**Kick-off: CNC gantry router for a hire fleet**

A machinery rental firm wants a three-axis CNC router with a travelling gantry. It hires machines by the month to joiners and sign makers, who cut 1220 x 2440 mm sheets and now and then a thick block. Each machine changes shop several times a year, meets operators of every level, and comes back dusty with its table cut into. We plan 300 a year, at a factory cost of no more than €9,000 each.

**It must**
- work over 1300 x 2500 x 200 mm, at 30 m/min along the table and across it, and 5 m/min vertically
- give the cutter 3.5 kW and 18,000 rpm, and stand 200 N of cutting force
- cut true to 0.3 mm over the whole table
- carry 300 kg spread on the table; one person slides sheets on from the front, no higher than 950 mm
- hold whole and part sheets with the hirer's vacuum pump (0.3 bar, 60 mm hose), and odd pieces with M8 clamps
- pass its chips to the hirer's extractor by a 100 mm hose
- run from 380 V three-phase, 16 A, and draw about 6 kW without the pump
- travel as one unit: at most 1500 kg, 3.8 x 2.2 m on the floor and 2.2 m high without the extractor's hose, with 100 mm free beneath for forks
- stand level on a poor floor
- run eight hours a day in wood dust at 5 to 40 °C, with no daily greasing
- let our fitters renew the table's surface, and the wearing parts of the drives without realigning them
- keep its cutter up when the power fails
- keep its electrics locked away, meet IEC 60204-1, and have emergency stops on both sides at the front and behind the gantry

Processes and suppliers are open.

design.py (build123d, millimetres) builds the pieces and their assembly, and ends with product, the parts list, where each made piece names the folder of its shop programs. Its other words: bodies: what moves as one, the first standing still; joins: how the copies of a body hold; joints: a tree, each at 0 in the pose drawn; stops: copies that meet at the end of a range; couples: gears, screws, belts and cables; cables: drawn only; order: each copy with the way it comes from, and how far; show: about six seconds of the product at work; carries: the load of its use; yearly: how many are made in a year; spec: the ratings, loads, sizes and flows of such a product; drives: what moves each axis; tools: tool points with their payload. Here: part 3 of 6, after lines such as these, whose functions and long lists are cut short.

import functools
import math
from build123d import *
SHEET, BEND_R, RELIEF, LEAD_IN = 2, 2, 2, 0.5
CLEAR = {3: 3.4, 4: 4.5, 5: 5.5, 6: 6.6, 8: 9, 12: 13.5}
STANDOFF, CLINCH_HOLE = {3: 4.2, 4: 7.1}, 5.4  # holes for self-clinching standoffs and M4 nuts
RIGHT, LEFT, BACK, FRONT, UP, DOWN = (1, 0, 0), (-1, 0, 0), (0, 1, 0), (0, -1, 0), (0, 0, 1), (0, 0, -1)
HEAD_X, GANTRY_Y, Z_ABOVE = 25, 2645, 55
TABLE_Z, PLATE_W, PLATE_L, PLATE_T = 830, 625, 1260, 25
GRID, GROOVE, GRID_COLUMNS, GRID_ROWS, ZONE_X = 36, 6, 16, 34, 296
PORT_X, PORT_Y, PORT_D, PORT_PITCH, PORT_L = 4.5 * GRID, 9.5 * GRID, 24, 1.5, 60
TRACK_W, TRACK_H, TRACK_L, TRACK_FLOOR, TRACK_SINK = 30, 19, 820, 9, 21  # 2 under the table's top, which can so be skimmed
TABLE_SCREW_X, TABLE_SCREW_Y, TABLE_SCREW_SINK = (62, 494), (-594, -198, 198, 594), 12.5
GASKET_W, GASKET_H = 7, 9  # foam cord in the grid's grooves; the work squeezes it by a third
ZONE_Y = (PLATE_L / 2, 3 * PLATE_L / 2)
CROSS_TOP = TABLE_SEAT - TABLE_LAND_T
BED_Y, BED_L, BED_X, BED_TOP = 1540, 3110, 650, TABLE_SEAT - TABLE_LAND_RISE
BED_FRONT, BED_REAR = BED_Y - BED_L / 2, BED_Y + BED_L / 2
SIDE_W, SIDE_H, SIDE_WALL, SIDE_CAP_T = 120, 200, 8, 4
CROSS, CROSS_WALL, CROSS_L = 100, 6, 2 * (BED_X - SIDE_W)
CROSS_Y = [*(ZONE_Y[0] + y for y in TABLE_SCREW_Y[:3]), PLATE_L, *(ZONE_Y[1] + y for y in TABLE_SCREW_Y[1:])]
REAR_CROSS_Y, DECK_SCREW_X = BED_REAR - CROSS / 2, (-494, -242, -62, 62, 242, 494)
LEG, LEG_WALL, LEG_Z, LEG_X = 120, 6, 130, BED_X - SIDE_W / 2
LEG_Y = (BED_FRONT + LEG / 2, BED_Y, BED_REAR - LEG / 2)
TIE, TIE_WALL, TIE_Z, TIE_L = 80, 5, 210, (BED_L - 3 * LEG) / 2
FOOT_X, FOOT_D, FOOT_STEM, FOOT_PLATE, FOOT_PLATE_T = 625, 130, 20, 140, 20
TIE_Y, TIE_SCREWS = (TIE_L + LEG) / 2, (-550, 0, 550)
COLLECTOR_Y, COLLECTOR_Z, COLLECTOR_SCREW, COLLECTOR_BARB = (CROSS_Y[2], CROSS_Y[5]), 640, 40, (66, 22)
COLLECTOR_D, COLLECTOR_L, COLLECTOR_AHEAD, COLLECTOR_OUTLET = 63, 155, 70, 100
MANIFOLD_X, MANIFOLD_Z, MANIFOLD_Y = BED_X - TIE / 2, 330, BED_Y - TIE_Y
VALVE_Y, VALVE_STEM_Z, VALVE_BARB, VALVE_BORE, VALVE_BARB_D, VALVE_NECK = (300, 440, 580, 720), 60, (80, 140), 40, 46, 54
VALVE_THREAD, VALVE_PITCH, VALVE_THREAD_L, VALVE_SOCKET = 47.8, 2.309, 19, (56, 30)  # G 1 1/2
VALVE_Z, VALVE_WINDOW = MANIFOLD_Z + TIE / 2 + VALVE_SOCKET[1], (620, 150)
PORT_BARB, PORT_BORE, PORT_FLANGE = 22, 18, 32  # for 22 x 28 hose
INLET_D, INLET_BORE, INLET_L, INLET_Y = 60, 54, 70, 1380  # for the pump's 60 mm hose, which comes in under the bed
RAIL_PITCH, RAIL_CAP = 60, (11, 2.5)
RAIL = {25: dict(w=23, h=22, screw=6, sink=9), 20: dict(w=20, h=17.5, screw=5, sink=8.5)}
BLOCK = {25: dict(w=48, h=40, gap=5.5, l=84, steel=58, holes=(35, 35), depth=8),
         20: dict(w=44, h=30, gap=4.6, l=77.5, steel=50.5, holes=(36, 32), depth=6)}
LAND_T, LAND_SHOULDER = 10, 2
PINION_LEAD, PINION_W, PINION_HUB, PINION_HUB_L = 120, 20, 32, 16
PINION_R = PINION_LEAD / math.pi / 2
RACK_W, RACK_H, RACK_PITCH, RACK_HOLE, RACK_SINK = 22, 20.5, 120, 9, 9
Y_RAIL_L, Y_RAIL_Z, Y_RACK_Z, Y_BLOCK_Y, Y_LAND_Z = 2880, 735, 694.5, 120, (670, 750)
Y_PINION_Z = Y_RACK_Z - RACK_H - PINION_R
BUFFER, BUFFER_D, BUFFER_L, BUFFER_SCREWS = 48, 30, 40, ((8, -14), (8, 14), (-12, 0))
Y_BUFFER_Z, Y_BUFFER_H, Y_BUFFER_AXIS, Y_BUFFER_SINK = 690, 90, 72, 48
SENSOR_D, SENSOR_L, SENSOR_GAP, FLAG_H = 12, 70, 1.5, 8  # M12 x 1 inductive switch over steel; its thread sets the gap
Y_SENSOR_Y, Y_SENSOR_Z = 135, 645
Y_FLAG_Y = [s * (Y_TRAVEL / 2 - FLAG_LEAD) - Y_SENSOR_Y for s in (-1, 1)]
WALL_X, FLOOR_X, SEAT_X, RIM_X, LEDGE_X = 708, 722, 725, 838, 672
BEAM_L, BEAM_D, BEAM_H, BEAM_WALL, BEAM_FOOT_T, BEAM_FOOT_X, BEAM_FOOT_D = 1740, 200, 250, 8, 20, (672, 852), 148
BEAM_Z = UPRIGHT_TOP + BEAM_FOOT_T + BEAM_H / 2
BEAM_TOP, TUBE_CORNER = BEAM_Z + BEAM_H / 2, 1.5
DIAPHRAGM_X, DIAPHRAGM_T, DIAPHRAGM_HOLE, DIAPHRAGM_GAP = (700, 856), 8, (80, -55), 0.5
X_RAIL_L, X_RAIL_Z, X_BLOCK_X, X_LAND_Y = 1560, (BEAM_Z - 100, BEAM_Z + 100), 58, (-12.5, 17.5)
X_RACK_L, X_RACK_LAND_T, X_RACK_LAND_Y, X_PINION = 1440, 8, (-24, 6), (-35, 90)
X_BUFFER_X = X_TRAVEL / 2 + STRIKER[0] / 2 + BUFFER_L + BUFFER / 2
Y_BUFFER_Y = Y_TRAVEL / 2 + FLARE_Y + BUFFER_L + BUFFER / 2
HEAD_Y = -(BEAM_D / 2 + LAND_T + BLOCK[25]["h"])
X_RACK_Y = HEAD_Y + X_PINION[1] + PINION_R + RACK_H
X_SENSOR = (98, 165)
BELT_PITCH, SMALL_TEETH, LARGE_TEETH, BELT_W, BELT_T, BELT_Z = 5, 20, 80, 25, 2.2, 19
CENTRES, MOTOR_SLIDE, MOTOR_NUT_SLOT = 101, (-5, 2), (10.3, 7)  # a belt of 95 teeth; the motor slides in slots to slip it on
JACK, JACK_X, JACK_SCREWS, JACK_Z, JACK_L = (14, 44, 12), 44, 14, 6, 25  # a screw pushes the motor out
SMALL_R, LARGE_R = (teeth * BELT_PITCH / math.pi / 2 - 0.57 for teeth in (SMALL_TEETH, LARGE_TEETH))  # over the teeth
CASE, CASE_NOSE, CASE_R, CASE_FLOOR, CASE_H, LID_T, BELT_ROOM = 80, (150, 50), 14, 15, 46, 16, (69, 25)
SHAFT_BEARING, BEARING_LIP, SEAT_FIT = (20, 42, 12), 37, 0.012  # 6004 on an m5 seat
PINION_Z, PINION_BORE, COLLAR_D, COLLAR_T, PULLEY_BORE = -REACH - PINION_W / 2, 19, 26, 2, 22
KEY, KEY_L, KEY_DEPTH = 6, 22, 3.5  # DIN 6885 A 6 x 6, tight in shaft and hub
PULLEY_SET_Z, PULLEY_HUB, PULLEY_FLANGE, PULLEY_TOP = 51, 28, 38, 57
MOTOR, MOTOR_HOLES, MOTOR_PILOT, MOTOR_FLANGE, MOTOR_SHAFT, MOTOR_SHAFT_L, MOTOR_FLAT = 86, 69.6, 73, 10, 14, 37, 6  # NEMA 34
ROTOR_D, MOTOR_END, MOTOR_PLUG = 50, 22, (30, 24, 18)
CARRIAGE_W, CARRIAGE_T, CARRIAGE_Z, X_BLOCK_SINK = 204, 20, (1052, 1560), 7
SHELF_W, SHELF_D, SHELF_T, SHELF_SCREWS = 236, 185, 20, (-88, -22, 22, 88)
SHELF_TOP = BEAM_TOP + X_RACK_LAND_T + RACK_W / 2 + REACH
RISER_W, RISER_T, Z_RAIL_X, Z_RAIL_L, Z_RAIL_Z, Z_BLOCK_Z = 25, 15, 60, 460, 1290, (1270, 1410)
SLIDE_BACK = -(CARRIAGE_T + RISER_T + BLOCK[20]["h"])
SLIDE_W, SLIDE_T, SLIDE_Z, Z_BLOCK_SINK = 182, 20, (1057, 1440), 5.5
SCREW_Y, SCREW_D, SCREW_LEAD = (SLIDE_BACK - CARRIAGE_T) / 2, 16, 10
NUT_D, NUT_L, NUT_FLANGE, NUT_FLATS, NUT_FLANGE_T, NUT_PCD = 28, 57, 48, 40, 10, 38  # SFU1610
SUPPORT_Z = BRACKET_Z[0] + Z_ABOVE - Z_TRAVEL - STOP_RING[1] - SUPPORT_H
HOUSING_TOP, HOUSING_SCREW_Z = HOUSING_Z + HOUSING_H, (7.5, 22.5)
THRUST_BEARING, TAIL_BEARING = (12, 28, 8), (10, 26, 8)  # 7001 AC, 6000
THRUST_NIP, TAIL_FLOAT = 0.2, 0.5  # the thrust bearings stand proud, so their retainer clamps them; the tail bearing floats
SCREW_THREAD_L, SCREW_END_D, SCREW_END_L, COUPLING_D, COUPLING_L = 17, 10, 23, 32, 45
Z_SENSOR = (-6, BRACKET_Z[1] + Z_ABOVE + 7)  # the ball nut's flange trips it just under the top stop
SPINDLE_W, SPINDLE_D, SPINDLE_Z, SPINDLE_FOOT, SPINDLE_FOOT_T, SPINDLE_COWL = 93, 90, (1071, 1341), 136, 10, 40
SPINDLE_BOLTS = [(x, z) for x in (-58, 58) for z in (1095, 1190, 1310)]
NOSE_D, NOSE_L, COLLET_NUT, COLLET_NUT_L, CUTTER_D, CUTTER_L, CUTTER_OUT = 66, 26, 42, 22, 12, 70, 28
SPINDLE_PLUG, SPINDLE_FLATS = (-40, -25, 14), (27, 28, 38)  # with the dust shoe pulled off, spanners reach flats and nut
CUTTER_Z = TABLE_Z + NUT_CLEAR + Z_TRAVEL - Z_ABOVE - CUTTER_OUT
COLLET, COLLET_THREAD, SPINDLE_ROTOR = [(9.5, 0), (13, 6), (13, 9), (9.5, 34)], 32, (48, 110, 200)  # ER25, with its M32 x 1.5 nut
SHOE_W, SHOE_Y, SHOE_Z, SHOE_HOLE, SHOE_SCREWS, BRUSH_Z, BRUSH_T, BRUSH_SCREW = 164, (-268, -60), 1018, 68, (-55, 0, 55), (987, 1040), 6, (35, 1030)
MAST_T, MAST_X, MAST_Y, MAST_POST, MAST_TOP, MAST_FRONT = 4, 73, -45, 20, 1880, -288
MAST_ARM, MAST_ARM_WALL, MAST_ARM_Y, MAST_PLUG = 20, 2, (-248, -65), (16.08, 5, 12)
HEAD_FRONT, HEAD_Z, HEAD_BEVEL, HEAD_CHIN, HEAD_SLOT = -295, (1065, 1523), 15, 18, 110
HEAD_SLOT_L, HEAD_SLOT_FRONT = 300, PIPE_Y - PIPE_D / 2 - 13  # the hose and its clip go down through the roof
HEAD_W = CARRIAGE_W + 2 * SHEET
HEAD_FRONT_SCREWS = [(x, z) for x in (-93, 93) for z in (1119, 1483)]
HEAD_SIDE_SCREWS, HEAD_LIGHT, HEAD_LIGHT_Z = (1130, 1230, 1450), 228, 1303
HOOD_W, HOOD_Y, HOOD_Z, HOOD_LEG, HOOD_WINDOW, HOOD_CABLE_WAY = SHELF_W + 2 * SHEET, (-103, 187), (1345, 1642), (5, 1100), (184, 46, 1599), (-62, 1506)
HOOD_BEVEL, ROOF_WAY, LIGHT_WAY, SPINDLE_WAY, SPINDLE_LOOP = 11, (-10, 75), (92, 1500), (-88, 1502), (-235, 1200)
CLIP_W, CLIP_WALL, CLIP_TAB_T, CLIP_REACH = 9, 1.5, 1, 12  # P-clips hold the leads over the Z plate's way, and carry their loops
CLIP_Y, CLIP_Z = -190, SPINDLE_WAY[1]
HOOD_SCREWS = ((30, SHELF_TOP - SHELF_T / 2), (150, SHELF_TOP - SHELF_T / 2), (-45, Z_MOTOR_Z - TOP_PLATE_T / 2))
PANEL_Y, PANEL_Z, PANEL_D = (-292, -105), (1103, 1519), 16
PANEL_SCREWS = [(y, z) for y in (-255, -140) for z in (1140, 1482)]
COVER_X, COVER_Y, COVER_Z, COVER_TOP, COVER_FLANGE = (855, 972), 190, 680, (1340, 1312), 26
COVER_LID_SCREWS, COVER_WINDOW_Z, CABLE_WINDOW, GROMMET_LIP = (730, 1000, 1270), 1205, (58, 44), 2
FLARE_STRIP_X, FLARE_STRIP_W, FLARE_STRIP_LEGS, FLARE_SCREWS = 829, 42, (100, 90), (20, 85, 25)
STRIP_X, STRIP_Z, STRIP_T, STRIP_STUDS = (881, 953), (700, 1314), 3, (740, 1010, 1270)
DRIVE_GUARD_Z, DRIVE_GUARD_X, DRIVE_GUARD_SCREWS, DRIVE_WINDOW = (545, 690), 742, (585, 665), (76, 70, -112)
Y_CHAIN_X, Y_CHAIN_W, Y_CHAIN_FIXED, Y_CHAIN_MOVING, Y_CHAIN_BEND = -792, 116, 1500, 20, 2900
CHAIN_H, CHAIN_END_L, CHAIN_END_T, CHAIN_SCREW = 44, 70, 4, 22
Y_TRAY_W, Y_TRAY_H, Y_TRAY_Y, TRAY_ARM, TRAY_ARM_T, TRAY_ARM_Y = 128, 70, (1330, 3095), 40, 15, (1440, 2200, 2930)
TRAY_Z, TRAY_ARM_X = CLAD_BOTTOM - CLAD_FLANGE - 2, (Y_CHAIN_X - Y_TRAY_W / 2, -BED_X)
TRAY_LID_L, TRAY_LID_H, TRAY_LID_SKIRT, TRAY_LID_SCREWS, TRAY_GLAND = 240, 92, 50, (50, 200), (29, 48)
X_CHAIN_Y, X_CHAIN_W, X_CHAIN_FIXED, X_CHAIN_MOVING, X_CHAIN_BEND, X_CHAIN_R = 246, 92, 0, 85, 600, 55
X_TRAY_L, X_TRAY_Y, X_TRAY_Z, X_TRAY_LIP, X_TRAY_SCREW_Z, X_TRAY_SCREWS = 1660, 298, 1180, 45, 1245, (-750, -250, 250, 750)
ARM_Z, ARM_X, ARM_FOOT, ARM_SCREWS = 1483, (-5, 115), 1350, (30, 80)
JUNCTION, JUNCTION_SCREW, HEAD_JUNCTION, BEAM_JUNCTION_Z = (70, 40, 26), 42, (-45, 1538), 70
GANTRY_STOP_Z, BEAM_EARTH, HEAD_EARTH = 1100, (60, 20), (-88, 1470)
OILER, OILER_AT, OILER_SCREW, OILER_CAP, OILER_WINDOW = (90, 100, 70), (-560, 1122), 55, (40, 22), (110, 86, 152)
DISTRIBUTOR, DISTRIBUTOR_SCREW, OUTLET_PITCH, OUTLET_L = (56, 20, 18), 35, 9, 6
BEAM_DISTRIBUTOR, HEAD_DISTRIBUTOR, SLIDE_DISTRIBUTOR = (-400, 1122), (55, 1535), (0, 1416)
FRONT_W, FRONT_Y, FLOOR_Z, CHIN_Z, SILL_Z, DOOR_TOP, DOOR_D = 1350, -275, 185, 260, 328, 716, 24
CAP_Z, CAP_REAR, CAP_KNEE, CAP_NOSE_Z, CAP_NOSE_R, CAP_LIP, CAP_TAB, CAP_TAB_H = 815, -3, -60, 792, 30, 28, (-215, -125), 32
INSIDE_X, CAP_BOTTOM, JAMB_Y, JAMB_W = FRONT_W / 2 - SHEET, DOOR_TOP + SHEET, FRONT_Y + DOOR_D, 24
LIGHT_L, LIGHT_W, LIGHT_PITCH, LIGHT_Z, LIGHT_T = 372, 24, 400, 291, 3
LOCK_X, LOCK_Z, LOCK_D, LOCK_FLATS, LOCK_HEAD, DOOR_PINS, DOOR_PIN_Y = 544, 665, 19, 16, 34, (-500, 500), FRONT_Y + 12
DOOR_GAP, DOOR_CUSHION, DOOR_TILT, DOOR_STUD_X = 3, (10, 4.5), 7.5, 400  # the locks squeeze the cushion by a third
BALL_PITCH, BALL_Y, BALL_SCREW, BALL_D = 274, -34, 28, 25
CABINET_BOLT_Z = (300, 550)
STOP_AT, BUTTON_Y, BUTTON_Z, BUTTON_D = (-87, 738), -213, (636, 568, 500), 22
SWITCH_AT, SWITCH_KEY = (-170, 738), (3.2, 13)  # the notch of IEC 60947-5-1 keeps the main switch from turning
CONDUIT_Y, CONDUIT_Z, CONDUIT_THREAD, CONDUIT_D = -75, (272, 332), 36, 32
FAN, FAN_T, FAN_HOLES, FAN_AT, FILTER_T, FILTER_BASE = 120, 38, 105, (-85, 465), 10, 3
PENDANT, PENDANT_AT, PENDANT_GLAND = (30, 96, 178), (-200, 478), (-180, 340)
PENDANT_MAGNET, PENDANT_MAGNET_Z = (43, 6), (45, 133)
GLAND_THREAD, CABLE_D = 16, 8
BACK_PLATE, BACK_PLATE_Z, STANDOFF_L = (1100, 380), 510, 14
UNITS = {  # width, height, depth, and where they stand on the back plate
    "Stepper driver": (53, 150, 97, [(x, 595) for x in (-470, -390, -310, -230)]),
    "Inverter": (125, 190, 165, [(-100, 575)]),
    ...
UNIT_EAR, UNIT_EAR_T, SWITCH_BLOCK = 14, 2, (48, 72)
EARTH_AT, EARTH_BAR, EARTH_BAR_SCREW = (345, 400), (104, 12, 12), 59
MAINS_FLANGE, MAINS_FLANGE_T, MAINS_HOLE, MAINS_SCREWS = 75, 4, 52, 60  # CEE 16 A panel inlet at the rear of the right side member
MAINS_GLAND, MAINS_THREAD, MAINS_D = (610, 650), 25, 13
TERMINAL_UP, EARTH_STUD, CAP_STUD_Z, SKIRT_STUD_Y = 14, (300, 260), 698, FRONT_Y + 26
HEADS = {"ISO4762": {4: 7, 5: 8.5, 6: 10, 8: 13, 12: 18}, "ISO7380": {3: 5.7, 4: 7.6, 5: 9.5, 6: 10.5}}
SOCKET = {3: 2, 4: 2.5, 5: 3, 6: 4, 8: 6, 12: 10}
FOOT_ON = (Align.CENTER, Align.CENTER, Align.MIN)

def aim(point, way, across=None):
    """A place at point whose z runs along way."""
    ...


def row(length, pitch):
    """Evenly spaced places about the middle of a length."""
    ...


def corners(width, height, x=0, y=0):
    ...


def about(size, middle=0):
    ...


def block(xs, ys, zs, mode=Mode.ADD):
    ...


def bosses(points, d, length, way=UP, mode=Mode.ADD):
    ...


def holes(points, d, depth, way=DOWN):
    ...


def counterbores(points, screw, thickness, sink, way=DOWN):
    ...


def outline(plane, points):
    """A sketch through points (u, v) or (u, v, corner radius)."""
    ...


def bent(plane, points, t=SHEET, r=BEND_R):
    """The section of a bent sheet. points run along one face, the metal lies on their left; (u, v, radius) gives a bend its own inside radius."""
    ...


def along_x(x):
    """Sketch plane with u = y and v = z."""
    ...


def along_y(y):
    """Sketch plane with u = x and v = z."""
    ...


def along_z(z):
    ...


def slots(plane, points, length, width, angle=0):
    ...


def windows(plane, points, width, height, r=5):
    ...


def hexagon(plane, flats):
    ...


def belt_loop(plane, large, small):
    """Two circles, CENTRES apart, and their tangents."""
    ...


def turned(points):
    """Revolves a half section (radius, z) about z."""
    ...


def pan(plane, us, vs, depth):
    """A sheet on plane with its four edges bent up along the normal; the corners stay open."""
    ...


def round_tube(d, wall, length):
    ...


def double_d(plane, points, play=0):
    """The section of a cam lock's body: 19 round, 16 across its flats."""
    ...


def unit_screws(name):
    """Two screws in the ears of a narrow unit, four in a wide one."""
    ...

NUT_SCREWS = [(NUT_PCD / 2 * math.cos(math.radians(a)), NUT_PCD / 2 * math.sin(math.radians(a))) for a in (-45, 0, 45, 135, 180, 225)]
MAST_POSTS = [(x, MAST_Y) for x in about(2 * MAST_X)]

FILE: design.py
def make_head_front():
    low, high = HEAD_Z
    section = [(HOOD_Y[0] - 1, high), (HEAD_FRONT + HEAD_BEVEL, high), (HEAD_FRONT, high - HEAD_BEVEL), (HEAD_FRONT, low + HEAD_CHIN),
               (HEAD_FRONT + HEAD_CHIN, low)]
    with BuildPart() as piece:
        extrude(bent(along_x(-HEAD_W / 2), section), HEAD_W, dir=RIGHT)
        extrude(slots(along_y(HEAD_FRONT), [(0, HEAD_LIGHT_Z)], HEAD_LIGHT + 0.6, LIGHT_W + 0.6, 90), -SHEET, mode=Mode.SUBTRACT)
        extrude(windows(along_z(high), [(0, HEAD_SLOT_FRONT + HEAD_SLOT_L / 2)], HEAD_SLOT, HEAD_SLOT_L, 30), -SHEET, mode=Mode.SUBTRACT)
        holes([(x, HEAD_FRONT, z) for x, z in HEAD_FRONT_SCREWS], CLEAR[4], SHEET, BACK)
    return piece.part


def make_white_panel():
    """Its outer face is z = 0, and x runs along the head's depth."""
    with BuildPart() as piece:
        pan(Plane.XY, about(PANEL_Y[1] - PANEL_Y[0]), about(PANEL_Z[1] - PANEL_Z[0]), PANEL_D)
        holes([(y - sum(PANEL_Y) / 2, z - sum(PANEL_Z) / 2, 0) for y, z in PANEL_SCREWS], STANDOFF[4], SHEET, UP)
    return piece.part


def make_hood_side():
    """The left one is welded to the hood. The right one is its lid: three screws open it, and hood, chain and cables stay in place."""
    (front, back), (low, high) = HOOD_Y, HOOD_Z
    corner = SHEET + BEND_R
    with BuildPart() as piece:
        extrude(outline(along_x(0),
                        [(front, HOOD_LEG[1], 3), (HOOD_LEG[0], HOOD_LEG[1], 3), (HOOD_LEG[0], low, 5), (back, low, 3), (back, high, corner),
                         (front + HOOD_BEVEL, high, corner), (front, high - HOOD_BEVEL, corner)]), SHEET, dir=RIGHT)
        holes([(0, y, z) for y, z in HOOD_SCREWS], CLEAR[5], SHEET, RIGHT)
    return piece.part


ARM_SCREW_POINTS = [(x, HOOD_Y[1], SHELF_TOP - SHELF_T / 2) for x in ARM_SCREWS]


def make_hood():
    (front, back), (low, high) = HOOD_Y, HOOD_Z
    with BuildPart() as piece:
        extrude(bent(along_x(-SHELF_W / 2), [(back, low), (back, high), (front + HOOD_BEVEL, high), (front, high - HOOD_BEVEL), (front, HEAD_Z[1] + 1)]),
                SHELF_W, dir=RIGHT)
        extrude(windows(along_z(high), [(0, SCREW_Y)], MOTOR + 4, MOTOR + 4), -SHEET, mode=Mode.SUBTRACT)
        extrude(windows(along_y(front), [(0, HOOD_WINDOW[2])], *HOOD_WINDOW[:2]), -SHEET, mode=Mode.SUBTRACT)
        extrude(windows(along_y(back), [HOOD_CABLE_WAY], *CABLE_WINDOW), SHEET, mode=Mode.SUBTRACT)
        extrude(windows(along_z(high), MAST_POSTS, MAST_POST + 3, MAST_POST + 3, 2), -SHEET, mode=Mode.SUBTRACT)
        extrude(windows(along_z(high), [ROOF_WAY], *CABLE_WINDOW), -SHEET, mode=Mode.SUBTRACT)
        holes(ARM_SCREW_POINTS, CLEAR[8], SHEET, FRONT)
    return piece.part


def make_chain_arm():
    """Carries the X chain's moving end; it is screwed through the hood to the shelf."""
    back, end = HOOD_Y[1], X_CHAIN_Y - HEAD_Y + X_CHAIN_W / 2 + 4
    with BuildPart() as piece:
        extrude(bent(along_x(ARM_X[0]), [(end, ARM_Z), (back, ARM_Z), (back, ARM_FOOT)], MAST_T, MAST_T), ARM_X[1] - ARM_X[0], dir=RIGHT)
        holes(ARM_SCREW_POINTS, CLEAR[6], MAST_T, BACK)
        holes([(X_CHAIN_MOVING, y, ARM_Z) for y in about(2 * CHAIN_SCREW, X_CHAIN_Y - HEAD_Y)], 4, MAST_T)
    return piece.part


# ---------------------------------------------------------------- bought parts
@functools.cache
def make_screw(name):
    standard, size = name.split(" M")
    d, length = map(int, size.split("x"))
    tip = [(0, -length), (d / 2 - 0.5, -length), (d / 2, 0.5 - length)]
    head = HEADS.get(standard, {}).get(d, d) / 2
    top = {"ISO4762": d, "ISO7380": 0.55 * d}.get(standard, 0)
    crown = {"ISO4762": [(d / 2, 0), (head, 0), (head, 0.9 * d), (head - 0.1 * d, d)],
             "ISO7380": [(d / 2, 0), (head, 0), (head, 0.1 * d), (0.8 * head, 0.35 * d), (0.42 * head, top)],
             "ISO4026": [(d / 2, 0)]}[standard]
    with BuildPart() as piece:
        turned([*tip, *crown, (0, top)])
        extrude(hexagon(along_z(top), SOCKET[d] * (0.8 if standard == "ISO4026" else 1)), -0.45 * d, mode=Mode.SUBTRACT)
    return piece.part


@functools.cache
def make_nut(d, flats, height):
    with BuildPart() as piece:
        extrude(hexagon(Plane.XY, flats), height)
        holes([(0, 0, height)], d, height)
    return piece.part


@functools.cache
def make_ring(bore, d, height):
    return round_tube(d, (d - bore) / 2, height)


@functools.cache
def make_clinch_nut():
    with BuildPart() as piece:
        turned([(2, -0.9), (CLINCH_HOLE / 2, -0.9), (CLINCH_HOLE / 2, 0), (3.95, 0), (3.95, 2), (2, 2)])
    return piece.part


@functools.cache
def make_pin(d, length):
    with BuildPart() as piece:
        turned([(0, 0), (d / 2 - 0.4, 0), (d / 2, 0.4), (d / 2, length - 0.4), (d / 2 - 0.4, length), (0, length)])
    return piece.part


def race(bearing):
    return bearing[0] + 0.32 * (bearing[1] - bearing[0])


def make_inner_ring(bearing):
    return make_ring(bearing[0], race(bearing), bearing[2])


def make_outer_ring(bearing):
    return make_ring(race(bearing) + 0.5, *bearing[1:])


def make_key():
    with BuildPart() as piece:
        extrude(slots(along_x(0), [(0, 0)], KEY_L, KEY, 90), KEY)
    return piece.part


def rail_section(size, play=0):
    w, h = RAIL[size]["w"] / 2 + play, RAIL[size]["h"] + play
    half = [(w, 0), (w, 0.3 * h), (w - 3, 0.45 * h), (w - 3, 0.6 * h), (w, 0.75 * h), (w, h - 1.5), (w - 1.5, h)]
    return half + [(-u, v) for u, v in half[::-1]]


def make_rail(size, length):
    rail = RAIL[size]
    with BuildPart() as piece:
        extrude(outline(along_x(-length / 2), rail_section(size)), length, dir=RIGHT)
        counterbores([(x, 0, rail["h"]) for x in row(length, RAIL_PITCH)], rail["screw"], rail["h"], rail["sink"])
    return piece.part


@functools.cache
def make_guide_block(size):
    """Steel body, and an end cap with its wiper at each end."""
    b = BLOCK[size]
    with BuildPart() as piece:
        block(about(b["steel"]), about(b["w"]), (b["gap"], b["h"]))
        block(about(b["l"]), about(b["w"] - 1), (b["gap"], b["h"] - 1))
        extrude(outline(along_x(-b["l"] / 2), rail_section(size, 0.06)), b["l"], dir=RIGHT, mode=Mode.SUBTRACT)
        holes([(x, y, b["h"]) for x, y in corners(*b["holes"])], RAIL[size]["screw"], b["depth"])
    return piece.part


def make_rack(length):
    """Its back is y = 0, and its teeth point to -y."""
    with BuildPart() as piece:
        block(about(length), (-RACK_H, 0), (0, RACK_W))
        counterbores([(x, -RACK_HOLE, RACK_W) for x in row(length, RACK_PITCH)], 6, RACK_W, RACK_SINK)
    return piece.part


def keyed_bore(d, z0, z1):
    holes([(0, 0, z0)], d, z1 - z0, UP)
    block((0, d / 2 + KEY - KEY_DEPTH + 0.3), about(KEY), (z0, z1), Mode.SUBTRACT)


@functools.cache
def make_pinion():
    with BuildPart() as piece:
        bosses([(0, 0, PINION_Z)], 2 * PINION_R - 0.2, PINION_W)
        bosses([(0, 0, PINION_Z)], PINION_HUB, PINION_W + PINION_HUB_L)
        keyed_bore(PINION_BORE, PINION_Z, 0)
    return piece.part


def make_large_pulley():
    """Its one flange guides the belt from below, the small pulley's from above."""
    rim, low = LARGE_R, CASE_FLOOR + COLLAR_T
    with BuildPart() as piece:
        turned([(0, low), (rim + 3, low), (rim + 3, BELT_Z - 0.5), (rim, BELT_Z - 0.5), (rim, CASE_H - 1), (rim - 8, CASE_H - 1),
                (rim - 8, low + 8), (20, low + 8), (20, CASE_H - 1),
                (13.5, CASE_H - 1), (13.5, CASE_H), (0, CASE_H)])
        keyed_bore(PULLEY_BORE, low, CASE_H)
    return piece.part


def make_small_pulley():
    """Its free end has no flange, and slips into the slack belt as the lid comes down."""
    r, low, high, flange = SMALL_R, BELT_Z - 2, BELT_Z + BELT_W + 0.5, PULLEY_FLANGE / 2
    with BuildPart() as piece:
        turned([(0, low), (r - 1.5, low), (r, low + 1.5), (r, high), (flange, high), (flange, high + 1.2), (PULLEY_HUB / 2, high + 1.2),
                (PULLEY_HUB / 2, PULLEY_TOP), (0, PULLEY_TOP)])
        holes([(0, 0, 0)], MOTOR_SHAFT, PULLEY_TOP, UP)
        holes([(0, 0, PULLEY_SET_Z)], 6, PULLEY_HUB, RIGHT)
    return piece.part


def make_belt():
    with BuildPart() as piece:
        extrude(belt_loop(along_z(BELT_Z), LARGE_R + BELT_T, SMALL_R + BELT_T), BELT_W, dir=UP)
        extrude(belt_loop(along_z(BELT_Z), LARGE_R, SMALL_R), BELT_W, dir=UP, mode=Mode.SUBTRACT)
    return piece.part


def make_motor(length, brake=0):
    """Its flange is z = 0, its shaft points to -z, and its plug on the rear cover points to +x."""
    with BuildPart() as piece:
        extrude(windows(Plane.XY, [(0, 0)], MOTOR, MOTOR), length)
        extrude(windows(along_z(MOTOR_FLANGE), corners(MOTOR, MOTOR), 30, 30, 6), length, mode=Mode.SUBTRACT)
        bosses([(0, 0, 0)], MOTOR_PILOT, 1.6, DOWN)
        if brake:
            bosses([(0, 0, length)], MOTOR - 6, brake)
        block((0, MOTOR_PLUG[0]), about(MOTOR_PLUG[1]), (length + brake, length + brake + MOTOR_PLUG[2]))
        holes([(x, y, 0) for x, y in corners(MOTOR_HOLES, MOTOR_HOLES)], CLEAR[6], MOTOR_FLANGE, UP)
        holes([(0, 0, -2)], MOTOR_SHAFT + 0.1, length - 10, UP)
        holes([(0, 0, MOTOR_END - 1)], ROTOR_D + 1, length - 2 * MOTOR_END + 2, UP)
    return piece.part


@functools.cache
def make_rotor(length):
    with BuildPart() as piece:
        bosses([(0, 0, -MOTOR_SHAFT_L)], MOTOR_SHAFT, MOTOR_SHAFT_L + length - 13)
        bosses([(0, 0, MOTOR_END)], ROTOR_D, length - 2 * MOTOR_END)
        block((MOTOR_FLAT, MOTOR_SHAFT), about(MOTOR_SHAFT), (-MOTOR_SHAFT_L, -7), Mode.SUBTRACT)
    return piece.part


def make_ball_screw():
    seat, thread_end = HOUSING_TOP - 2 * THRUST_BEARING[2], HOUSING_TOP + SCREW_THREAD_L
    steps = [(TAIL_BEARING[0], SUPPORT_Z), (13, SUPPORT_Z + TAIL_FLOAT + TAIL_BEARING[2]), (SCREW_D, SUPPORT_Z + 12), (THRUST_BEARING[0], seat),
             (SCREW_END_D, thread_end), (0, thread_end + SCREW_END_L)]
    with BuildPart() as piece:
        for (d, z0), (_, z1) in zip(steps, steps[1:]):
            bosses([(0, 0, z0)], d, z1 - z0)
    return piece.part


def make_ball_nut():
    with BuildPart() as piece:
        bosses([(0, 0, 0)], NUT_FLANGE, NUT_FLANGE_T)
        block(about(NUT_FLANGE), about(NUT_FLATS), (0, NUT_FLANGE_T), Mode.INTERSECT)
        bosses([(0, 0, 0)], NUT_D, NUT_L - NUT_FLANGE_T, DOWN)
        holes([(0, 0, NUT_FLANGE_T)], SCREW_D + 0.1, NUT_L)
        holes([(x, y, NUT_FLANGE_T) for x, y in NUT_SCREWS], CLEAR[5], NUT_FLANGE_T)
    return piece.part


def make_coupling():
    with BuildPart() as piece:
        bosses([(0, 0, 0)], COUPLING_D, COUPLING_L)
        holes([(0, 0, 0)], SCREW_END_D, COUPLING_L, UP)
        holes([(0, 0, COUPLING_L)], MOTOR_SHAFT, COUPLING_L / 2)
    return piece.part


def make_spindle():
    """z = 0 is the underside of its finned body; the fan cowl is on top."""
    length, back = SPINDLE_Z[1] - SPINDLE_Z[0], SPINDLE_D / 2
    with BuildPart() as piece:
        extrude(windows(Plane.XY, [(0, 0)], SPINDLE_W, SPINDLE_D, 8), length)
        extrude(windows(along_z(20), [(x, -back) for x in row(70, 10)], 4, 8, 1), length - 40, mode=Mode.SUBTRACT)
        block(about(SPINDLE_FOOT), (back - SPINDLE_FOOT_T, back), (0, length))
        extrude(windows(along_z(length), [(0, 0)], SPINDLE_W - 6, SPINDLE_D - 6, 12), SPINDLE_COWL)
        bosses([(*SPINDLE_PLUG[:2], length + SPINDLE_COWL + SPINDLE_PLUG[2])], 16, 14, RIGHT)
        block((SPINDLE_PLUG[0] + 10, 0), about(26, SPINDLE_PLUG[1]), about(2 * SPINDLE_PLUG[2], length + SPINDLE_COWL + SPINDLE_PLUG[2]))
        bosses([(0, 0, 0)], NOSE_D, NOSE_L, DOWN)
        holes([(0, 0, -NOSE_L)], COLLET_THREAD + 0.1, length, UP)
        holes([(0, 0, CUTTER_Z + CUTTER_OUT + SPINDLE_ROTOR[1] - SPINDLE_Z[0] - 1)], SPINDLE_ROTOR[0] + 1, SPINDLE_ROTOR[2] - SPINDLE_ROTOR[1] + 2,
              UP)
        holes([(x, back, z - SPINDLE_Z[0]) for x, z in SPINDLE_BOLTS], CLEAR[8], SPINDLE_FOOT_T, FRONT)
    return piece.part


def make_spindle_shaft():
    """z = 0 is the face of the collet's nut."""
    (core, low, high), r, (throat, depth) = SPINDLE_ROTOR, COLLET_THREAD / 2, COLLET[-1]
    with BuildPart() as piece:
        turned([(0, depth + 16), (throat, depth + 16), *COLLET[:1:-1], (r, COLLET[2][1]), (r, low), (core / 2, low), (core / 2, high), (r, high),
                (r, high + 30), (0, high + 30)])
        for s in (-1, 1):
            block(about(2 * r), (s * SPINDLE_FLATS[0] / 2, s * r), SPINDLE_FLATS[1:], Mode.SUBTRACT)
    return piece.part


def make_collet():
    with BuildPart() as piece:
        turned([(CUTTER_D / 2, 0), *COLLET, (CUTTER_D / 2, COLLET[-1][1])])
        with PolarLocations(CUTTER_D, 4):
            Box(2 * CUTTER_D, 0.5, COLLET[-1][1] - 4, align=FOOT_ON, mode=Mode.SUBTRACT)
    return piece.part


def make_collet_nut():
    with BuildPart() as piece:
        turned([COLLET[0], (COLLET_NUT / 2, 0), (COLLET_NUT / 2, COLLET_NUT_L), (COLLET_THREAD / 2, COLLET_NUT_L), (COLLET_THREAD / 2, COLLET[1][1]),
                COLLET[1]])
        with PolarLocations(COLLET_NUT / 2, 4):
            Box(6, 6, 12, align=FOOT_ON, mode=Mode.SUBTRACT)
    return piece.part


def make_cutter():
    with BuildPart() as piece:
        bosses([(0, 0, 0)], CUTTER_D, CUTTER_L)
        for s in (-1, 1):
            block((0, s * CUTTER_D), (s * 1.5, s * CUTTER_D), (0, CUTTER_OUT - 4), Mode.SUBTRACT)
    return piece.part


BRUSH_POINTS = [((x, y + s * SHEET, BRUSH_SCREW[1]), (0, s, 0)) for y, s in zip(SHOE_Y, (1, -1)) for x in about(2 * BRUSH_SCREW[0])]


def make_brush():
    width, depth, middle = SHOE_W - 2 * SHEET, SHOE_Y[1] - SHOE_Y[0] - 2 * SHEET, sum(SHOE_Y) / 2
    with BuildPart() as piece:
        extrude(windows(along_z(BRUSH_Z[0]), [(0, middle)], width, depth, 10), BRUSH_Z[1] - BRUSH_Z[0])
        extrude(windows(along_z(BRUSH_Z[0]), [(0, middle)], width - 2 * BRUSH_T, depth - 2 * BRUSH_T, 4), BRUSH_Z[1] - BRUSH_Z[0], mode=Mode.SUBTRACT)
        with Locations(*((x, middle, BRUSH_Z[0]) for x in row(width - 24, 10))):
            Box(1, depth, SHOE_Z - BRUSH_Z[0], align=FOOT_ON, mode=Mode.SUBTRACT)
        for point, way in BRUSH_POINTS:
            holes([point], CLEAR[4], BRUSH_T, way)
    return piece.part


def make_hose_clip(d):
    with BuildPart() as piece:
        add(make_ring(d, d + 3, 12))
        block((d / 2 + 0.5, d / 2 + 10), about(22), (0, 12))
    return piece.part


def make_buffer():
    with BuildPart() as piece:
        turned([(0, -12), (4, -12), (4, 0), (BUFFER_D / 2 + 2, 0), (BUFFER_D / 2, BUFFER_L - 10), (BUFFER_D / 2 - 5, BUFFER_L), (0, BUFFER_L)])
    return piece.part


def make_foot():
    with BuildPart() as piece:
        turned([(0, 0), (FOOT_D / 2, 0), (FOOT_D / 2, 16, 4), (26, 42, 10), (20, 52), (FOOT_STEM / 2, 52), (FOOT_STEM / 2, LEG_Z + 30),
                (0, LEG_Z + 30)])
        extrude(hexagon(along_z(52), 32), 14)
    return piece.part


def make_cord(cells):
    """A ring of foam cord round so many squares of the grid."""
    width, length = (count * GRID for count in cells)
    with BuildPart() as piece:
        extrude(windows(Plane.XY, [(ZONE_X, 0)], width + GASKET_W, length + GASKET_W, GASKET_W / 2), GASKET_H)
        block(about(width - GASKET_W, ZONE_X), about(length - GASKET_W), (0, GASKET_H), Mode.SUBTRACT)
    return piece.part


def make_port():
    """z = 0 is the floor of the grid."""
    with BuildPart() as piece:
        turned([(PORT_BORE / 2, 2), (PORT_FLANGE / 2, 2), (PORT_FLANGE / 2, 0), (PORT_D / 2, 0), (PORT_D / 2, -24), (PORT_BARB / 2, -24),
                (PORT_BARB / 2, -PORT_L), (PORT_BORE / 2, -PORT_L)])
    return piece.part

def make_collector():
    """Four barbs for a zone's ports, and one that points forward to its valve. It hangs by its rear end."""
    (reach, y), top, front = COLLECTOR_BARB, CROSS_TOP - CROSS - COLLECTOR_Z, 35 - COLLECTOR_OUTLET
    with BuildPart() as piece:
        bosses([(0, front, 0)], COLLECTOR_D, COLLECTOR_L, BACK)
        bosses([(0, 0, 0)], VALVE_BARB_D, COLLECTOR_OUTLET, FRONT)
        bosses([(-reach, v, 0) for v in (-y, y)], PORT_BARB, 2 * reach, RIGHT)
        block(about(16), about(30, COLLECTOR_AHEAD), (0, top))
        block(about(2 * COLLECTOR_SCREW + 20), about(30, COLLECTOR_AHEAD), (top - 5, top))
        holes([(0, front + 5, 0)], COLLECTOR_D - 8, COLLECTOR_L - 10, BACK)
        holes([(0, 0, 0)], VALVE_BORE, COLLECTOR_OUTLET, FRONT)
        holes([(-reach, v, 0) for v in (-y, y)], PORT_BORE, 2 * reach, RIGHT)
        holes([(x, COLLECTOR_AHEAD, top) for x in about(2 * COLLECTOR_SCREW)], CLEAR[6], 5)
    return piece.part


def make_valve():
    (reach, height), neck, stem = VALVE_BARB, VALVE_NECK / 2, VALVE_NECK - 4
    with BuildPart() as piece:
        turned([(0, -VALVE_THREAD_L), (VALVE_THREAD / 2, -VALVE_THREAD_L), (VALVE_THREAD / 2, 0), (neck, 0), (neck, 24), (neck + 11, 34), (neck + 11, 86),
                (neck, 96), (neck, height + neck, 8), (0, height + neck)])
        bosses([(0, 0, height)], VALVE_BARB_D, reach, FRONT)
        bosses([(0, 0, VALVE_STEM_Z)], 26, stem, BACK)
        holes([(0, 0, height + VALVE_BORE / 2 + 1)], VALVE_BORE, 2 * height)
        holes([(0, 0, height)], VALVE_BORE - 1, reach, FRONT)
        holes([(0, stem, VALVE_STEM_Z)], 12.1, 22, FRONT)
        holes([(0, stem - 16.9, VALVE_STEM_Z)], 16.2, 4.2, FRONT)
    return piece.part


def make_valve_handle():
    stem = VALVE_NECK - 4
    with BuildPart() as piece:
        bosses([(0, stem - 21, 0)], 12, 25, BACK)
        bosses([(0, stem - 21, 0)], 16, 4, BACK)
        extrude(slots(along_y(stem + 0.5), [(0, 30)], 94, 22, 90), 12, dir=BACK)
    return piece.part


def make_ball_cup():
    with BuildPart() as piece:
        extrude(outline(Plane.XY, [(-2.5 * BALL_SCREW + 24, 0, 8), (0, -26, 22), (2.5 * BALL_SCREW - 24, 0, 8), (0, 26, 22)]), 2, dir=UP)
        turned([(0, 0), (21, 0), (21, 15, 4), (12, 24), (0, 24)])
        with Locations((0, 0, 18)):
            Sphere(BALL_D / 2 + 0.05, mode=Mode.SUBTRACT)
        holes([(x, 0, 2) for x in about(2 * BALL_SCREW)], CLEAR[4], 2)
    return piece.part


def make_loading_ball():
    with BuildPart() as piece:
        with Locations((0, 0, 18)):
            Sphere(BALL_D / 2)
    return piece.part


def make_light_bar(length):
    """Its lit face is z = 0."""
    with BuildPart() as piece:
        block(about(length + 16), about(LIGHT_W + 8), (-10, 0))
    return piece.part


def make_lock():
    with BuildPart() as piece:
        turned([(0, 0), (LOCK_HEAD / 2, 0), (LOCK_HEAD / 2, 18, 3), (0, 18)])
        extrude(double_d(Plane.XY, [(0, 0)]), 0.1 - DOOR_D - SHEET)
        extrude(slots(along_z(8), [(0, -12)], 46, 28, 90), 7)
        holes([(0, 0, 18)], 14.1, 2 * DOOR_D)
    return piece.part


def make_lock_cam():
    """The key's barrel, and the cam that stands up behind the cap's lip."""
    seat = -DOOR_D - SHEET
    with BuildPart() as piece:
        bosses([(0, 0, seat)], 14, 18.5 - seat)
        extrude(slots(along_z(seat), [(0, 16)], 54, 22, 90), -3)
        block(about(2), about(9), (12, 19), Mode.SUBTRACT)
    return piece.part


def make_button(head, height):
    with BuildPart() as piece:
        turned([(0, -45), (BUTTON_D / 2, -45), (BUTTON_D / 2, 0), (15, 0), (15, height / 3), (12, height / 3), (12, height / 2),
                (head / 2, height / 2), (head / 2, height, height / 3), (0, height)])
    return piece.part


def make_main_switch():
    """Its contact block lies behind the sheet; neck and shaft come through."""
    width, depth = SWITCH_BLOCK
    with BuildPart() as piece:
        extrude(windows(along_z(-SHEET), [(0, 0)], width, width), -depth)
        bosses([(0, 0, -SHEET)], BUTTON_D, SHEET + 7)
        block((0, SWITCH_KEY[1] - 0.3), about(SWITCH_KEY[0] - 0.4), (-SHEET, -0.2))
        bosses([(0, 0, 0)], 6, 19)
    return piece.part


def make_switch_knob():
    with BuildPart() as piece:
        bosses([(0, 0, 8)], 34, 4)
        extrude(slots(along_z(8), [(0, 0)], 42, 12), 15)
        holes([(0, 0, 8)], 6, 11, UP)
    return piece.part


def make_door_cushion():
    height, thick = DOOR_CUSHION
    with BuildPart() as piece:
        block(about(2 * (INSIDE_X - JAMB_W)), (-thick, 0), (-height, 0))
    return piece.part


def make_grommet(width, height):
    """Its groove takes the sheet, from z = 0 to SHEET."""
    with BuildPart() as piece:
        extrude(windows(along_z(-GROMMET_LIP), [(0, 0)], width + 2 * GROMMET_LIP, height + 2 * GROMMET_LIP, 7), SHEET + 2 * GROMMET_LIP)
        extrude(windows(Plane.XY, [(0, 0)], 2 * width, 2 * height), SHEET, mode=Mode.SUBTRACT)
        extrude(windows(Plane.XY, [(0, 0)], width, height), SHEET)
        extrude(windows(Plane.XY, [(0, 0)], width - 7, height - 7, 2), 10, both=True, mode=Mode.SUBTRACT)
    return piece.part


def make_gland(d, bore):
    with BuildPart() as piece:
        extrude(hexagon(Plane.XY, d + 6), 6)
        turned([(0, -10), (d / 2, -10), (d / 2, 0), (d / 2 + 2, 0), (d / 2 + 2, 12 + d / 2, 3), (0, 12 + d / 2)])
        holes([(0, 0, -10)], bore, 2 * d + 10, UP)
    return piece.part


CLIP_R = CABLE_D / 2 + CLIP_WALL
CLIP_X = CARRIAGE_W / 2 - CLIP_R


def make_cable_clip():
    """z = 0 is the sheet that it is screwed to; its loop lies toward +x."""
    with BuildPart() as piece:
        block((-CLIP_W / 2, CLIP_REACH), about(CLIP_W), (0, CLIP_TAB_T))
        bosses([(CLIP_REACH, -CLIP_W / 2, CLIP_R)], 2 * CLIP_R, CLIP_W, BACK)
        holes([(CLIP_REACH, -CLIP_W / 2, CLIP_R)], CABLE_D, CLIP_W, BACK)
        holes([(0, 0, 0)], CLEAR[4], CLIP_TAB_T, UP)
    return piece.part


def make_fan():
    with BuildPart() as piece:
        extrude(windows(Plane.XY, [(0, 0)], FAN, FAN), FAN_T)
        holes([(0, 0, 0)], FAN - 6, FAN_T, UP)
        bosses([(0, 0, 3)], 46, FAN_T - 3)
        with Locations((0, 0, FAN_T / 2)), PolarLocations(36, 7):
            Box(46, 2, 26, rotation=(40, 0, 0))
        holes([(x, y, 0) for x, y in corners(FAN_HOLES, FAN_HOLES)], CLEAR[4], FAN_T, UP)
    return piece.part


def make_fan_filter():
    """A finger guard with a mat under its clip-on grille; the mat is changed through the door."""
    screws = corners(FAN_HOLES, FAN_HOLES)
    with BuildPart() as piece:
        extrude(windows(Plane.XY, [(0, 0)], FAN, FAN), FILTER_T)
        extrude(slots(Plane.XY, [(0, y) for y in row(90, 10)], 92, 7), FILTER_T, mode=Mode.SUBTRACT)
        holes([(x, y, 0) for x, y in screws], CLEAR[4], FILTER_T, UP)
        holes([(x, y, FILTER_BASE) for x, y in screws], 8, FILTER_T, UP)
    return piece.part


def make_pendant():
    """Display and keys face +x."""
    thick, width, height = PENDANT
    with BuildPart() as piece:
        extrude(windows(along_x(0), [(0, height / 2)], width, height, 10), thick)
        fillet(piece.faces().sort_by(Axis.X)[-1].edges(), 4)
        extrude(windows(along_x(thick), [(0, height - 36)], 66, 38, 2), -1.5, mode=Mode.SUBTRACT)
        extrude(windows(along_x(thick), [(y, 62 + z) for y in row(76, 19) for z in row(88, 22)], 14, 14, 2), 1)
        holes([(0, 0, z) for z in PENDANT_MAGNET_Z], *PENDANT_MAGNET, RIGHT)
    return piece.part


def make_unit(name):
    """A unit of the back plate: base with ears, case, cooling ribs on its top, and a row of terminals along its lower front edge."""
    width, height, depth, _ = UNITS[name]
    with BuildPart() as piece:
        block(about(width), about(height + 2 * UNIT_EAR), (0, UNIT_EAR_T))
        if name == "Transformer":
            turned([(0, 0), (width / 2 - 2, 0), (width / 2 - 2, depth, 18), (24, depth, 8), (24, depth - 12), (0, depth - 12)])
            block(about(width - 40), (-height / 2, 20 - height / 2), (0, depth))
        else:
            block(about(width), about(height), (0, depth))
            extrude(windows(along_z(depth), [(0, height / 5)], width - 16, height / 3, 2), -1.5, mode=Mode.SUBTRACT)
            extrude(windows(along_y(height / 2), [(x, depth / 2) for x in row(width - 14, 8)], 3, depth * 0.7, 1), 8, mode=Mode.SUBTRACT)
        holes([(x, y, 0) for x, y in unit_screws(name)], CLEAR[4], UNIT_EAR_T, UP)
        holes([(x, TERMINAL_UP - height / 2, depth) for x in row(width * 0.66, 8)], 4, 3)
    return piece.part


def make_eared_box(size, screw_at, screw):
    with BuildPart() as piece:
        extrude(windows(Plane.XY, [(0, 0)], *size[:2], 3), size[2])
        block(about(2 * screw_at + 14), about(min(size[1], 20)), (0, UNIT_EAR_T))
        holes([(x, 0, 0) for x in about(2 * screw_at)], CLEAR[screw], UNIT_EAR_T, UP)
    return piece.part


def make_oil_pump():
    """Its filler cap is on its top, toward +y."""
    with BuildPart() as piece:
        add(make_eared_box(OILER, OILER_SCREW, 5))
        bosses([(0, OILER[1] / 2, OILER[2] - OILER_CAP[0] / 2 - 5)], *OILER_CAP, BACK)
    return piece.part


OUTLETS = row(6 * OUTLET_PITCH, OUTLET_PITCH)


def make_oil_distributor():
    """Six metering valves on its front, and a screw ear at each end."""
    with BuildPart() as piece:
        add(make_eared_box(DISTRIBUTOR, DISTRIBUTOR_SCREW, 4))
        bosses([(x, 0, DISTRIBUTOR[2]) for x in OUTLETS], OUTLET_PITCH - 1, OUTLET_L)
    return piece.part


def make_arm_plug():
    d, head, length = MAST_PLUG
    with BuildPart() as piece:
        turned([(0, -length), (d / 2 - 1, -length), (d / 2, 2 - length), (d / 2, 0), (MAST_ARM / 2, 0), (MAST_ARM / 2, head, 3), (0, head)])
    return piece.part


def make_mains_inlet():
    with BuildPart() as piece:
        extrude(windows(Plane.XY, [(0, 0)], MAINS_FLANGE, MAINS_FLANGE), MAINS_FLANGE_T)
        bosses([(0, 0, 0)], MAINS_HOLE - 2, 30, DOWN)
        bosses([(0, 0, 0)], 62, 60)
        holes([(0, 0, 60)], 56, 40)
        bosses([(16 * math.cos(k * 0.4 * math.pi), 16 * math.sin(k * 0.4 * math.pi), 20) for k in range(5)], 5, 34)
        holes([(x, y, 0) for x, y in corners(MAINS_SCREWS, MAINS_SCREWS)], CLEAR[4], MAINS_FLANGE_T, UP)
    return piece.part


def make_chain_end(width):
    """End bracket of a cable chain; the chain leaves toward +y."""
    with BuildPart() as piece:
        block(about(width), about(CHAIN_END_L), (0, CHAIN_END_T))
        for x in (-width / 2, width / 2 - 6):
            extrude(windows(along_x(x), [(0, CHAIN_H / 2 + 1)], CHAIN_END_L, CHAIN_H, 16), 6)
        holes([(x, 0, 0) for x in about(2 * CHAIN_SCREW)], CLEAR[4], CHAIN_END_T, UP)
    return piece.part


# ---------------------------------------------------------------- where every copy stands
HERE, TURN = Location(), Rot(0, 0, 180)
BED, GANTRY = Pos(0, BED_Y, 0), Pos(0, GANTRY_Y, 0)
HEAD = GANTRY * Pos(HEAD_X, HEAD_Y, 0)
SIDE = aim((BED_X, 0, 0), RIGHT, BACK)  # the bed's right face: x along the bed, y up
FACE = GANTRY * aim((0, -BEAM_D / 2, 0), FRONT, RIGHT)  # the beam's front
CARRIAGE = HEAD * aim((0, -CARRIAGE_T, 0), FRONT, RIGHT)
SLIDE = HEAD * aim((0, SLIDE_BACK - SLIDE_T, 0), FRONT, RIGHT)
PANEL = aim((0, BED_FRONT - STANDOFF_L - SHEET, 0), FRONT, RIGHT)  # the back plate's face
SCREW = HEAD * Pos(0, SCREW_Y, 0)
X_RACK = GANTRY * Pos(0, X_RACK_Y, BEAM_TOP)
Y_TRAY = Pos(Y_CHAIN_X, 0, TRAY_Z)
ZONES = [Pos(0, y, TABLE_Z) * turn for y in ZONE_Y for turn in (HERE, TURN)]


def within(frames, *spots):
    return [frame * spot for frame in (frames if isinstance(frames, list) else [frames]) for spot in spots]


def sides(frame, *spots):
    """On the right, then turned to the left."""
    return within([frame, frame * TURN], *spots)


def flat(points, z):
    return [Pos(x, y, z) for x, y in points]


def facing(points, way):
    return [aim(point, way) for point in points]


def toothed(cover, washer, seats):
    """A cover's screws, each on a toothed washer that bites through the coat and earths it."""
    return {f"{cover} washer": seats, f"{cover} screw": within(seats, Pos(0, 0, washer[2]))}


REDUCERS = [*sides(GANTRY, aim((SEAT_X, 0, Y_PINION_Z), RIGHT, UP)), HEAD * Pos(*X_PINION, SHELF_TOP)]
MOTORS = within(REDUCERS, Pos(CENTRES, 0, CASE_H + LID_T))
Y_BUFFERS = sides(BED, SIDE * Pos(-Y_BUFFER_Y, Y_BUFFER_Z), SIDE * Pos(Y_BUFFER_Y, Y_BUFFER_Z) * TURN)
X_BUFFERS = [FACE * Pos(-X_BUFFER_X, BEAM_Z), FACE * Pos(X_BUFFER_X, BEAM_Z) * TURN]
Y_RAILS = sides(BED, SIDE * Pos(0, Y_RAIL_Z, LAND_T))
Y_RACKS = sides(BED, SIDE * Pos(0, Y_RACK_Z, LAND_T))
X_RAILS = within(FACE, *(Pos(0, z, LAND_T) for z in X_RAIL_Z))
Z_RAILS = within(CARRIAGE, *(Pos(x, Z_RAIL_Z, RISER_T) * Rot(0, 0, 90) for x in about(2 * Z_RAIL_X)))
FEET = sides(BED, *(Pos(FOOT_X, y - BED_Y, 0) for y in LEG_Y))
TRACKS = within(ZONES, Pos(ZONE_X, 0, -TRACK_SINK) * Rot(0, 0, 90))
TABLE_BOLTS = within(ZONES, *(Pos(x, y, -TABLE_SCREW_SINK) for x in TABLE_SCREW_X for y in TABLE_SCREW_Y))
COLLECTORS = [Pos(x, y - COLLECTOR_AHEAD, COLLECTOR_Z) for y in COLLECTOR_Y for x in (ZONE_X, -ZONE_X)]
VALVES = [Pos(MANIFOLD_X, y, VALVE_Z) * Rot(0, 0, -90) for y in VALVE_Y]
BALLS = [Pos(x, BALL_Y, CAP_Z) for x in row(5 * BALL_PITCH, BALL_PITCH)]
LOCKS = [aim((x, FRONT_Y, LOCK_Z), FRONT, RIGHT) for x in about(2 * LOCK_X)]
FRONT_LIGHTS = [aim((x, FRONT_Y + SHEET, LIGHT_Z), FRONT, RIGHT) for x in row(3 * LIGHT_PITCH, LIGHT_PITCH)]
HEAD_LIGHTS = [HEAD * aim((0, HEAD_FRONT + SHEET, HEAD_LIGHT_Z), FRONT, UP)]
BUTTONS = facing([(-FRONT_W / 2, *STOP_AT), *((-FRONT_W / 2, BUTTON_Y, z) for z in BUTTON_Z)], LEFT)
MAIN_SWITCH = aim((FRONT_W / 2, *SWITCH_AT), RIGHT, UP)
MORE_STOPS = [aim((FRONT_W / 2, *STOP_AT), RIGHT),  # above the pendant, and behind each upright
              *within(GANTRY, *facing([(x, COVER_Y, GANTRY_STOP_Z) for x in about(sum(STRIP_X))], BACK))]
EARTH_STUDS = [aim((EARTH_STUD[0], BED_FRONT, EARTH_STUD[1]), FRONT), Pos(DOOR_STUD_X, DOOR_PIN_Y, SILL_Z),
               aim((EARTH_STUD[0], JAMB_Y, CAP_STUD_Z), BACK), aim((EARTH_STUD[0], SKIRT_STUD_Y, SILL_Z), DOWN)]  # tub, door, cap, skirt
EARTH_SEATS = [*within(PANEL, *(Pos(x, EARTH_AT[1], UNIT_EAR_T) for x in about(2 * EARTH_BAR_SCREW, EARTH_AT[0]))),
               *within(EARTH_STUDS, Pos(0, 0, SHEET))]
FRAME_EARTHS = [GANTRY * aim((-DIAPHRAGM_X[1] - DIAPHRAGM_T, -BEAM_EARTH[0], BEAM_Z + BEAM_EARTH[1]), LEFT),
                HEAD * aim((HEAD_EARTH[0], 0, HEAD_EARTH[1]), BACK)]
CABINET_BOLTS = facing([(s * LEG_X, BED_FRONT - SHEET, z) for s in (-1, 1) for z in CABINET_BOLT_Z], FRONT)
FLARE_STRIPS = sides(GANTRY, *within(Pos(FLARE_STRIP_X, 0, 0), HERE, TURN))
CONDUIT_GLANDS = [*facing([(-FRONT_W / 2, CONDUIT_Y, z) for z in CONDUIT_Z], LEFT),
                  *within(Y_TRAY, *facing([(x, Y_TRAY_Y[0] - SHEET, TRAY_GLAND[1]) for x in about(2 * TRAY_GLAND[0])], FRONT))]
PENDANT_ENTRY = aim((FRONT_W / 2, *PENDANT_GLAND), RIGHT)
FANS = [aim((s * INSIDE_X, *FAN_AT), (-s, 0, 0), BACK) for s in (1, -1)]
FILTERS = within(FANS, Pos(0, 0, FAN_T))
REAR_CAPS = [aim((x, BED_REAR, BED_TOP - SIDE_H / 2), BACK, RIGHT) for x in (LEG_X, -LEG_X)]
INLET, MAINS_ENTRY = REAR_CAPS[0] * Pos(0, 0, SIDE_CAP_T), aim((MAINS_GLAND[0], BED_FRONT - SHEET, MAINS_GLAND[1]), FRONT)
CHEEKS = [GANTRY * Pos(0, -COVER_Y - STRIP_T / 2, 0) * turn for turn in (HERE, TURN)]
STRIP_POINTS = [(s * sum(STRIP_X) / 2, GANTRY_Y - COVER_Y, z) for s in (1, -1) for z in STRIP_STUDS]
WHITE_PANELS = [HEAD * aim((s * (HEAD_W / 2 + PANEL_D), sum(PANEL_Y) / 2, sum(PANEL_Z) / 2), (-s, 0, 0), BACK) for s in (1, -1)]
CABLE_CLIPS = [HEAD * aim((s * CARRIAGE_W / 2, CLIP_Y, CLIP_Z - CLIP_REACH), (-s, 0, 0), UP) for s in (1, -1)]
Y_CHAIN_ENDS = [Y_TRAY * Pos(0, Y_CHAIN_FIXED, SHEET), GANTRY * aim((Y_CHAIN_X, Y_CHAIN_MOVING, DRIVE_GUARD_Z[0]), DOWN, LEFT)]
X_CHAIN_ENDS = [GANTRY * Pos(X_CHAIN_FIXED, X_CHAIN_Y, X_TRAY_Z + SHEET) * Rot(0, 0, -90),
                HEAD * Pos(X_CHAIN_MOVING, X_CHAIN_Y - HEAD_Y, ARM_Z) * Rot(0, 0, -90)]
JUNCTIONS = [GANTRY * aim((-DIAPHRAGM_X[1] - DIAPHRAGM_T, 0, BEAM_Z + BEAM_JUNCTION_Z), LEFT, FRONT),
             HEAD * aim((HEAD_JUNCTION[0], 0, HEAD_JUNCTION[1]), BACK, LEFT)]
OIL_PUMP = GANTRY * aim((OILER_AT[0], BEAM_D / 2, OILER_AT[1]), BACK, LEFT)
DISTRIBUTORS = [GANTRY * aim((BEAM_DISTRIBUTOR[0], BEAM_D / 2, BEAM_DISTRIBUTOR[1]), BACK, LEFT),
                HEAD * aim((HEAD_DISTRIBUTOR[0], 0, HEAD_DISTRIBUTOR[1]), BACK, LEFT), SLIDE * Pos(*SLIDE_DISTRIBUTOR)]
JACKS = within(REDUCERS, Pos(JACK_X, 0, CASE_H + LID_T))
MAST_ARMS = within(HEAD, *facing([(x, MAST_ARM_Y[1], MAST_TOP + MAST_ARM / 2) for x, _ in MAST_POSTS], FRONT))
SENSOR_X, SENSOR_Y, SENSOR_Z = BED_X + FLAG_H + SENSOR_GAP, SCREW_Y + NUT_FLATS / 2 + SENSOR_GAP, BEAM_TOP + FLAG_H + SENSOR_GAP
SENSORS = [*(GANTRY * aim((s * SENSOR_X, -Y_SENSOR_Y, Y_SENSOR_Z), (s, 0, 0)) for s in (1, -1)), HEAD * Pos(*X_SENSOR, SENSOR_Z),
           HEAD * aim((Z_SENSOR[0], SENSOR_Y, Z_SENSOR[1]), BACK)]
SENSOR_SEATS = (FLOOR_X - SENSOR_X, FLOOR_X - SENSOR_X, SHELF_TOP - SENSOR_Z, -SENSOR_Y)
THRUST_RINGS = within(SCREW, *(Pos(0, 0, HOUSING_TOP - k * THRUST_BEARING[2]) for k in (2, 1)))
SHAFT_RINGS = within(REDUCERS, Pos(0, 0, CASE_FLOOR - SHAFT_BEARING[2]), Pos(0, 0, CASE_H))
RETAINERS = within(SCREW, Pos(0, 0, HOUSING_TOP), aim((0, 0, SUPPORT_Z), DOWN))
COUPLING_Z = HOUSING_TOP + SCREW_THREAD_L + 2

PLACES = {
    "Side member": sides(BED, Pos(BED_X, 0, BED_TOP)),
    "Inlet cap": REAR_CAPS[:1],
    "Side member cap": REAR_CAPS[1:],
    "Cross member": [Pos(0, y, CROSS_TOP - CROSS / 2) for y in CROSS_Y],
    "Rear cross member": [Pos(0, REAR_CROSS_Y, BED_TOP - CROSS / 2)],
    "Table land": within(ZONES, *(Pos(x, 0, -PLATE_T) * Rot(0, 0, 90) for x in TABLE_SCREW_X)),
    "Slot land": within(ZONES, Pos(ZONE_X, 0, -PLATE_T) * Rot(0, 0, 90)),
    "Front leg": [Pos(x, LEG_Y[0], LEG_Z) for x in (LEG_X, -LEG_X)],
    "Leg": [Pos(x, y, LEG_Z) for x in (LEG_X, -LEG_X) for y in LEG_Y[1:]],
    "Foot plate": within(FEET, Pos(LEG_X - FOOT_X, 0, LEG_Z - FOOT_PLATE_T)),
    "Cross tie": [Pos(0, y, TIE_Z) for y in LEG_Y],
    "Long tie": sides(BED, *(Pos(BED_X - TIE / 2, y, TIE_Z) for y in (-TIE_Y, TIE_Y))),
    "Manifold": [Pos(MANIFOLD_X, MANIFOLD_Y, MANIFOLD_Z)],
    "Vacuum inlet": [aim((MANIFOLD_X - TIE / 2, INLET_Y, MANIFOLD_Z), LEFT)],
    "Valve socket": within(VALVES, Pos(0, 0, -VALVE_SOCKET[1])),
    "Tray arm": [Pos(Y_CHAIN_X, y, TRAY_Z) for y in TRAY_ARM_Y],
    "Y land": sides(BED, *(SIDE * Pos(y, Y_RAIL_Z) for y in about(Y_RAIL_L / 2))),
    "Foot": FEET,
    "Foot nut": within(FEET, aim((0, 0, LEG_Z - FOOT_PLATE_T), DOWN)),
    "Y rail": Y_RAILS,
    "Y rail screw": within(Y_RAILS, *(Pos(x, 0, RAIL[25]["h"] - RAIL[25]["sink"]) for x in row(Y_RAIL_L, RAIL_PITCH))),
    "Y rail cap": within(Y_RAILS, *(Pos(x, 0, RAIL[25]["h"] - RAIL_CAP[1]) for x in row(Y_RAIL_L, RAIL_PITCH))),
    "Y rack": Y_RACKS,
    "Y rack screw": within(Y_RACKS, *(Pos(x, -RACK_HOLE, RACK_W - RACK_SINK) for x in row(Y_RAIL_L, RACK_PITCH))),
    "Y buffer block": Y_BUFFERS,
    "Y buffer screw": within(Y_BUFFERS, *flat(BUFFER_SCREWS, Y_BUFFER_H - Y_BUFFER_SINK)),
    "Y buffer": within(Y_BUFFERS, aim((BUFFER / 2, 0, Y_BUFFER_AXIS), RIGHT)),
    "Y flag screw": [aim((s * BED_X, BED_Y + y, Y_SENSOR_Z), (s, 0, 0)) for s in (1, -1) for y in Y_FLAG_Y],
    "Vacuum plate": ZONES,
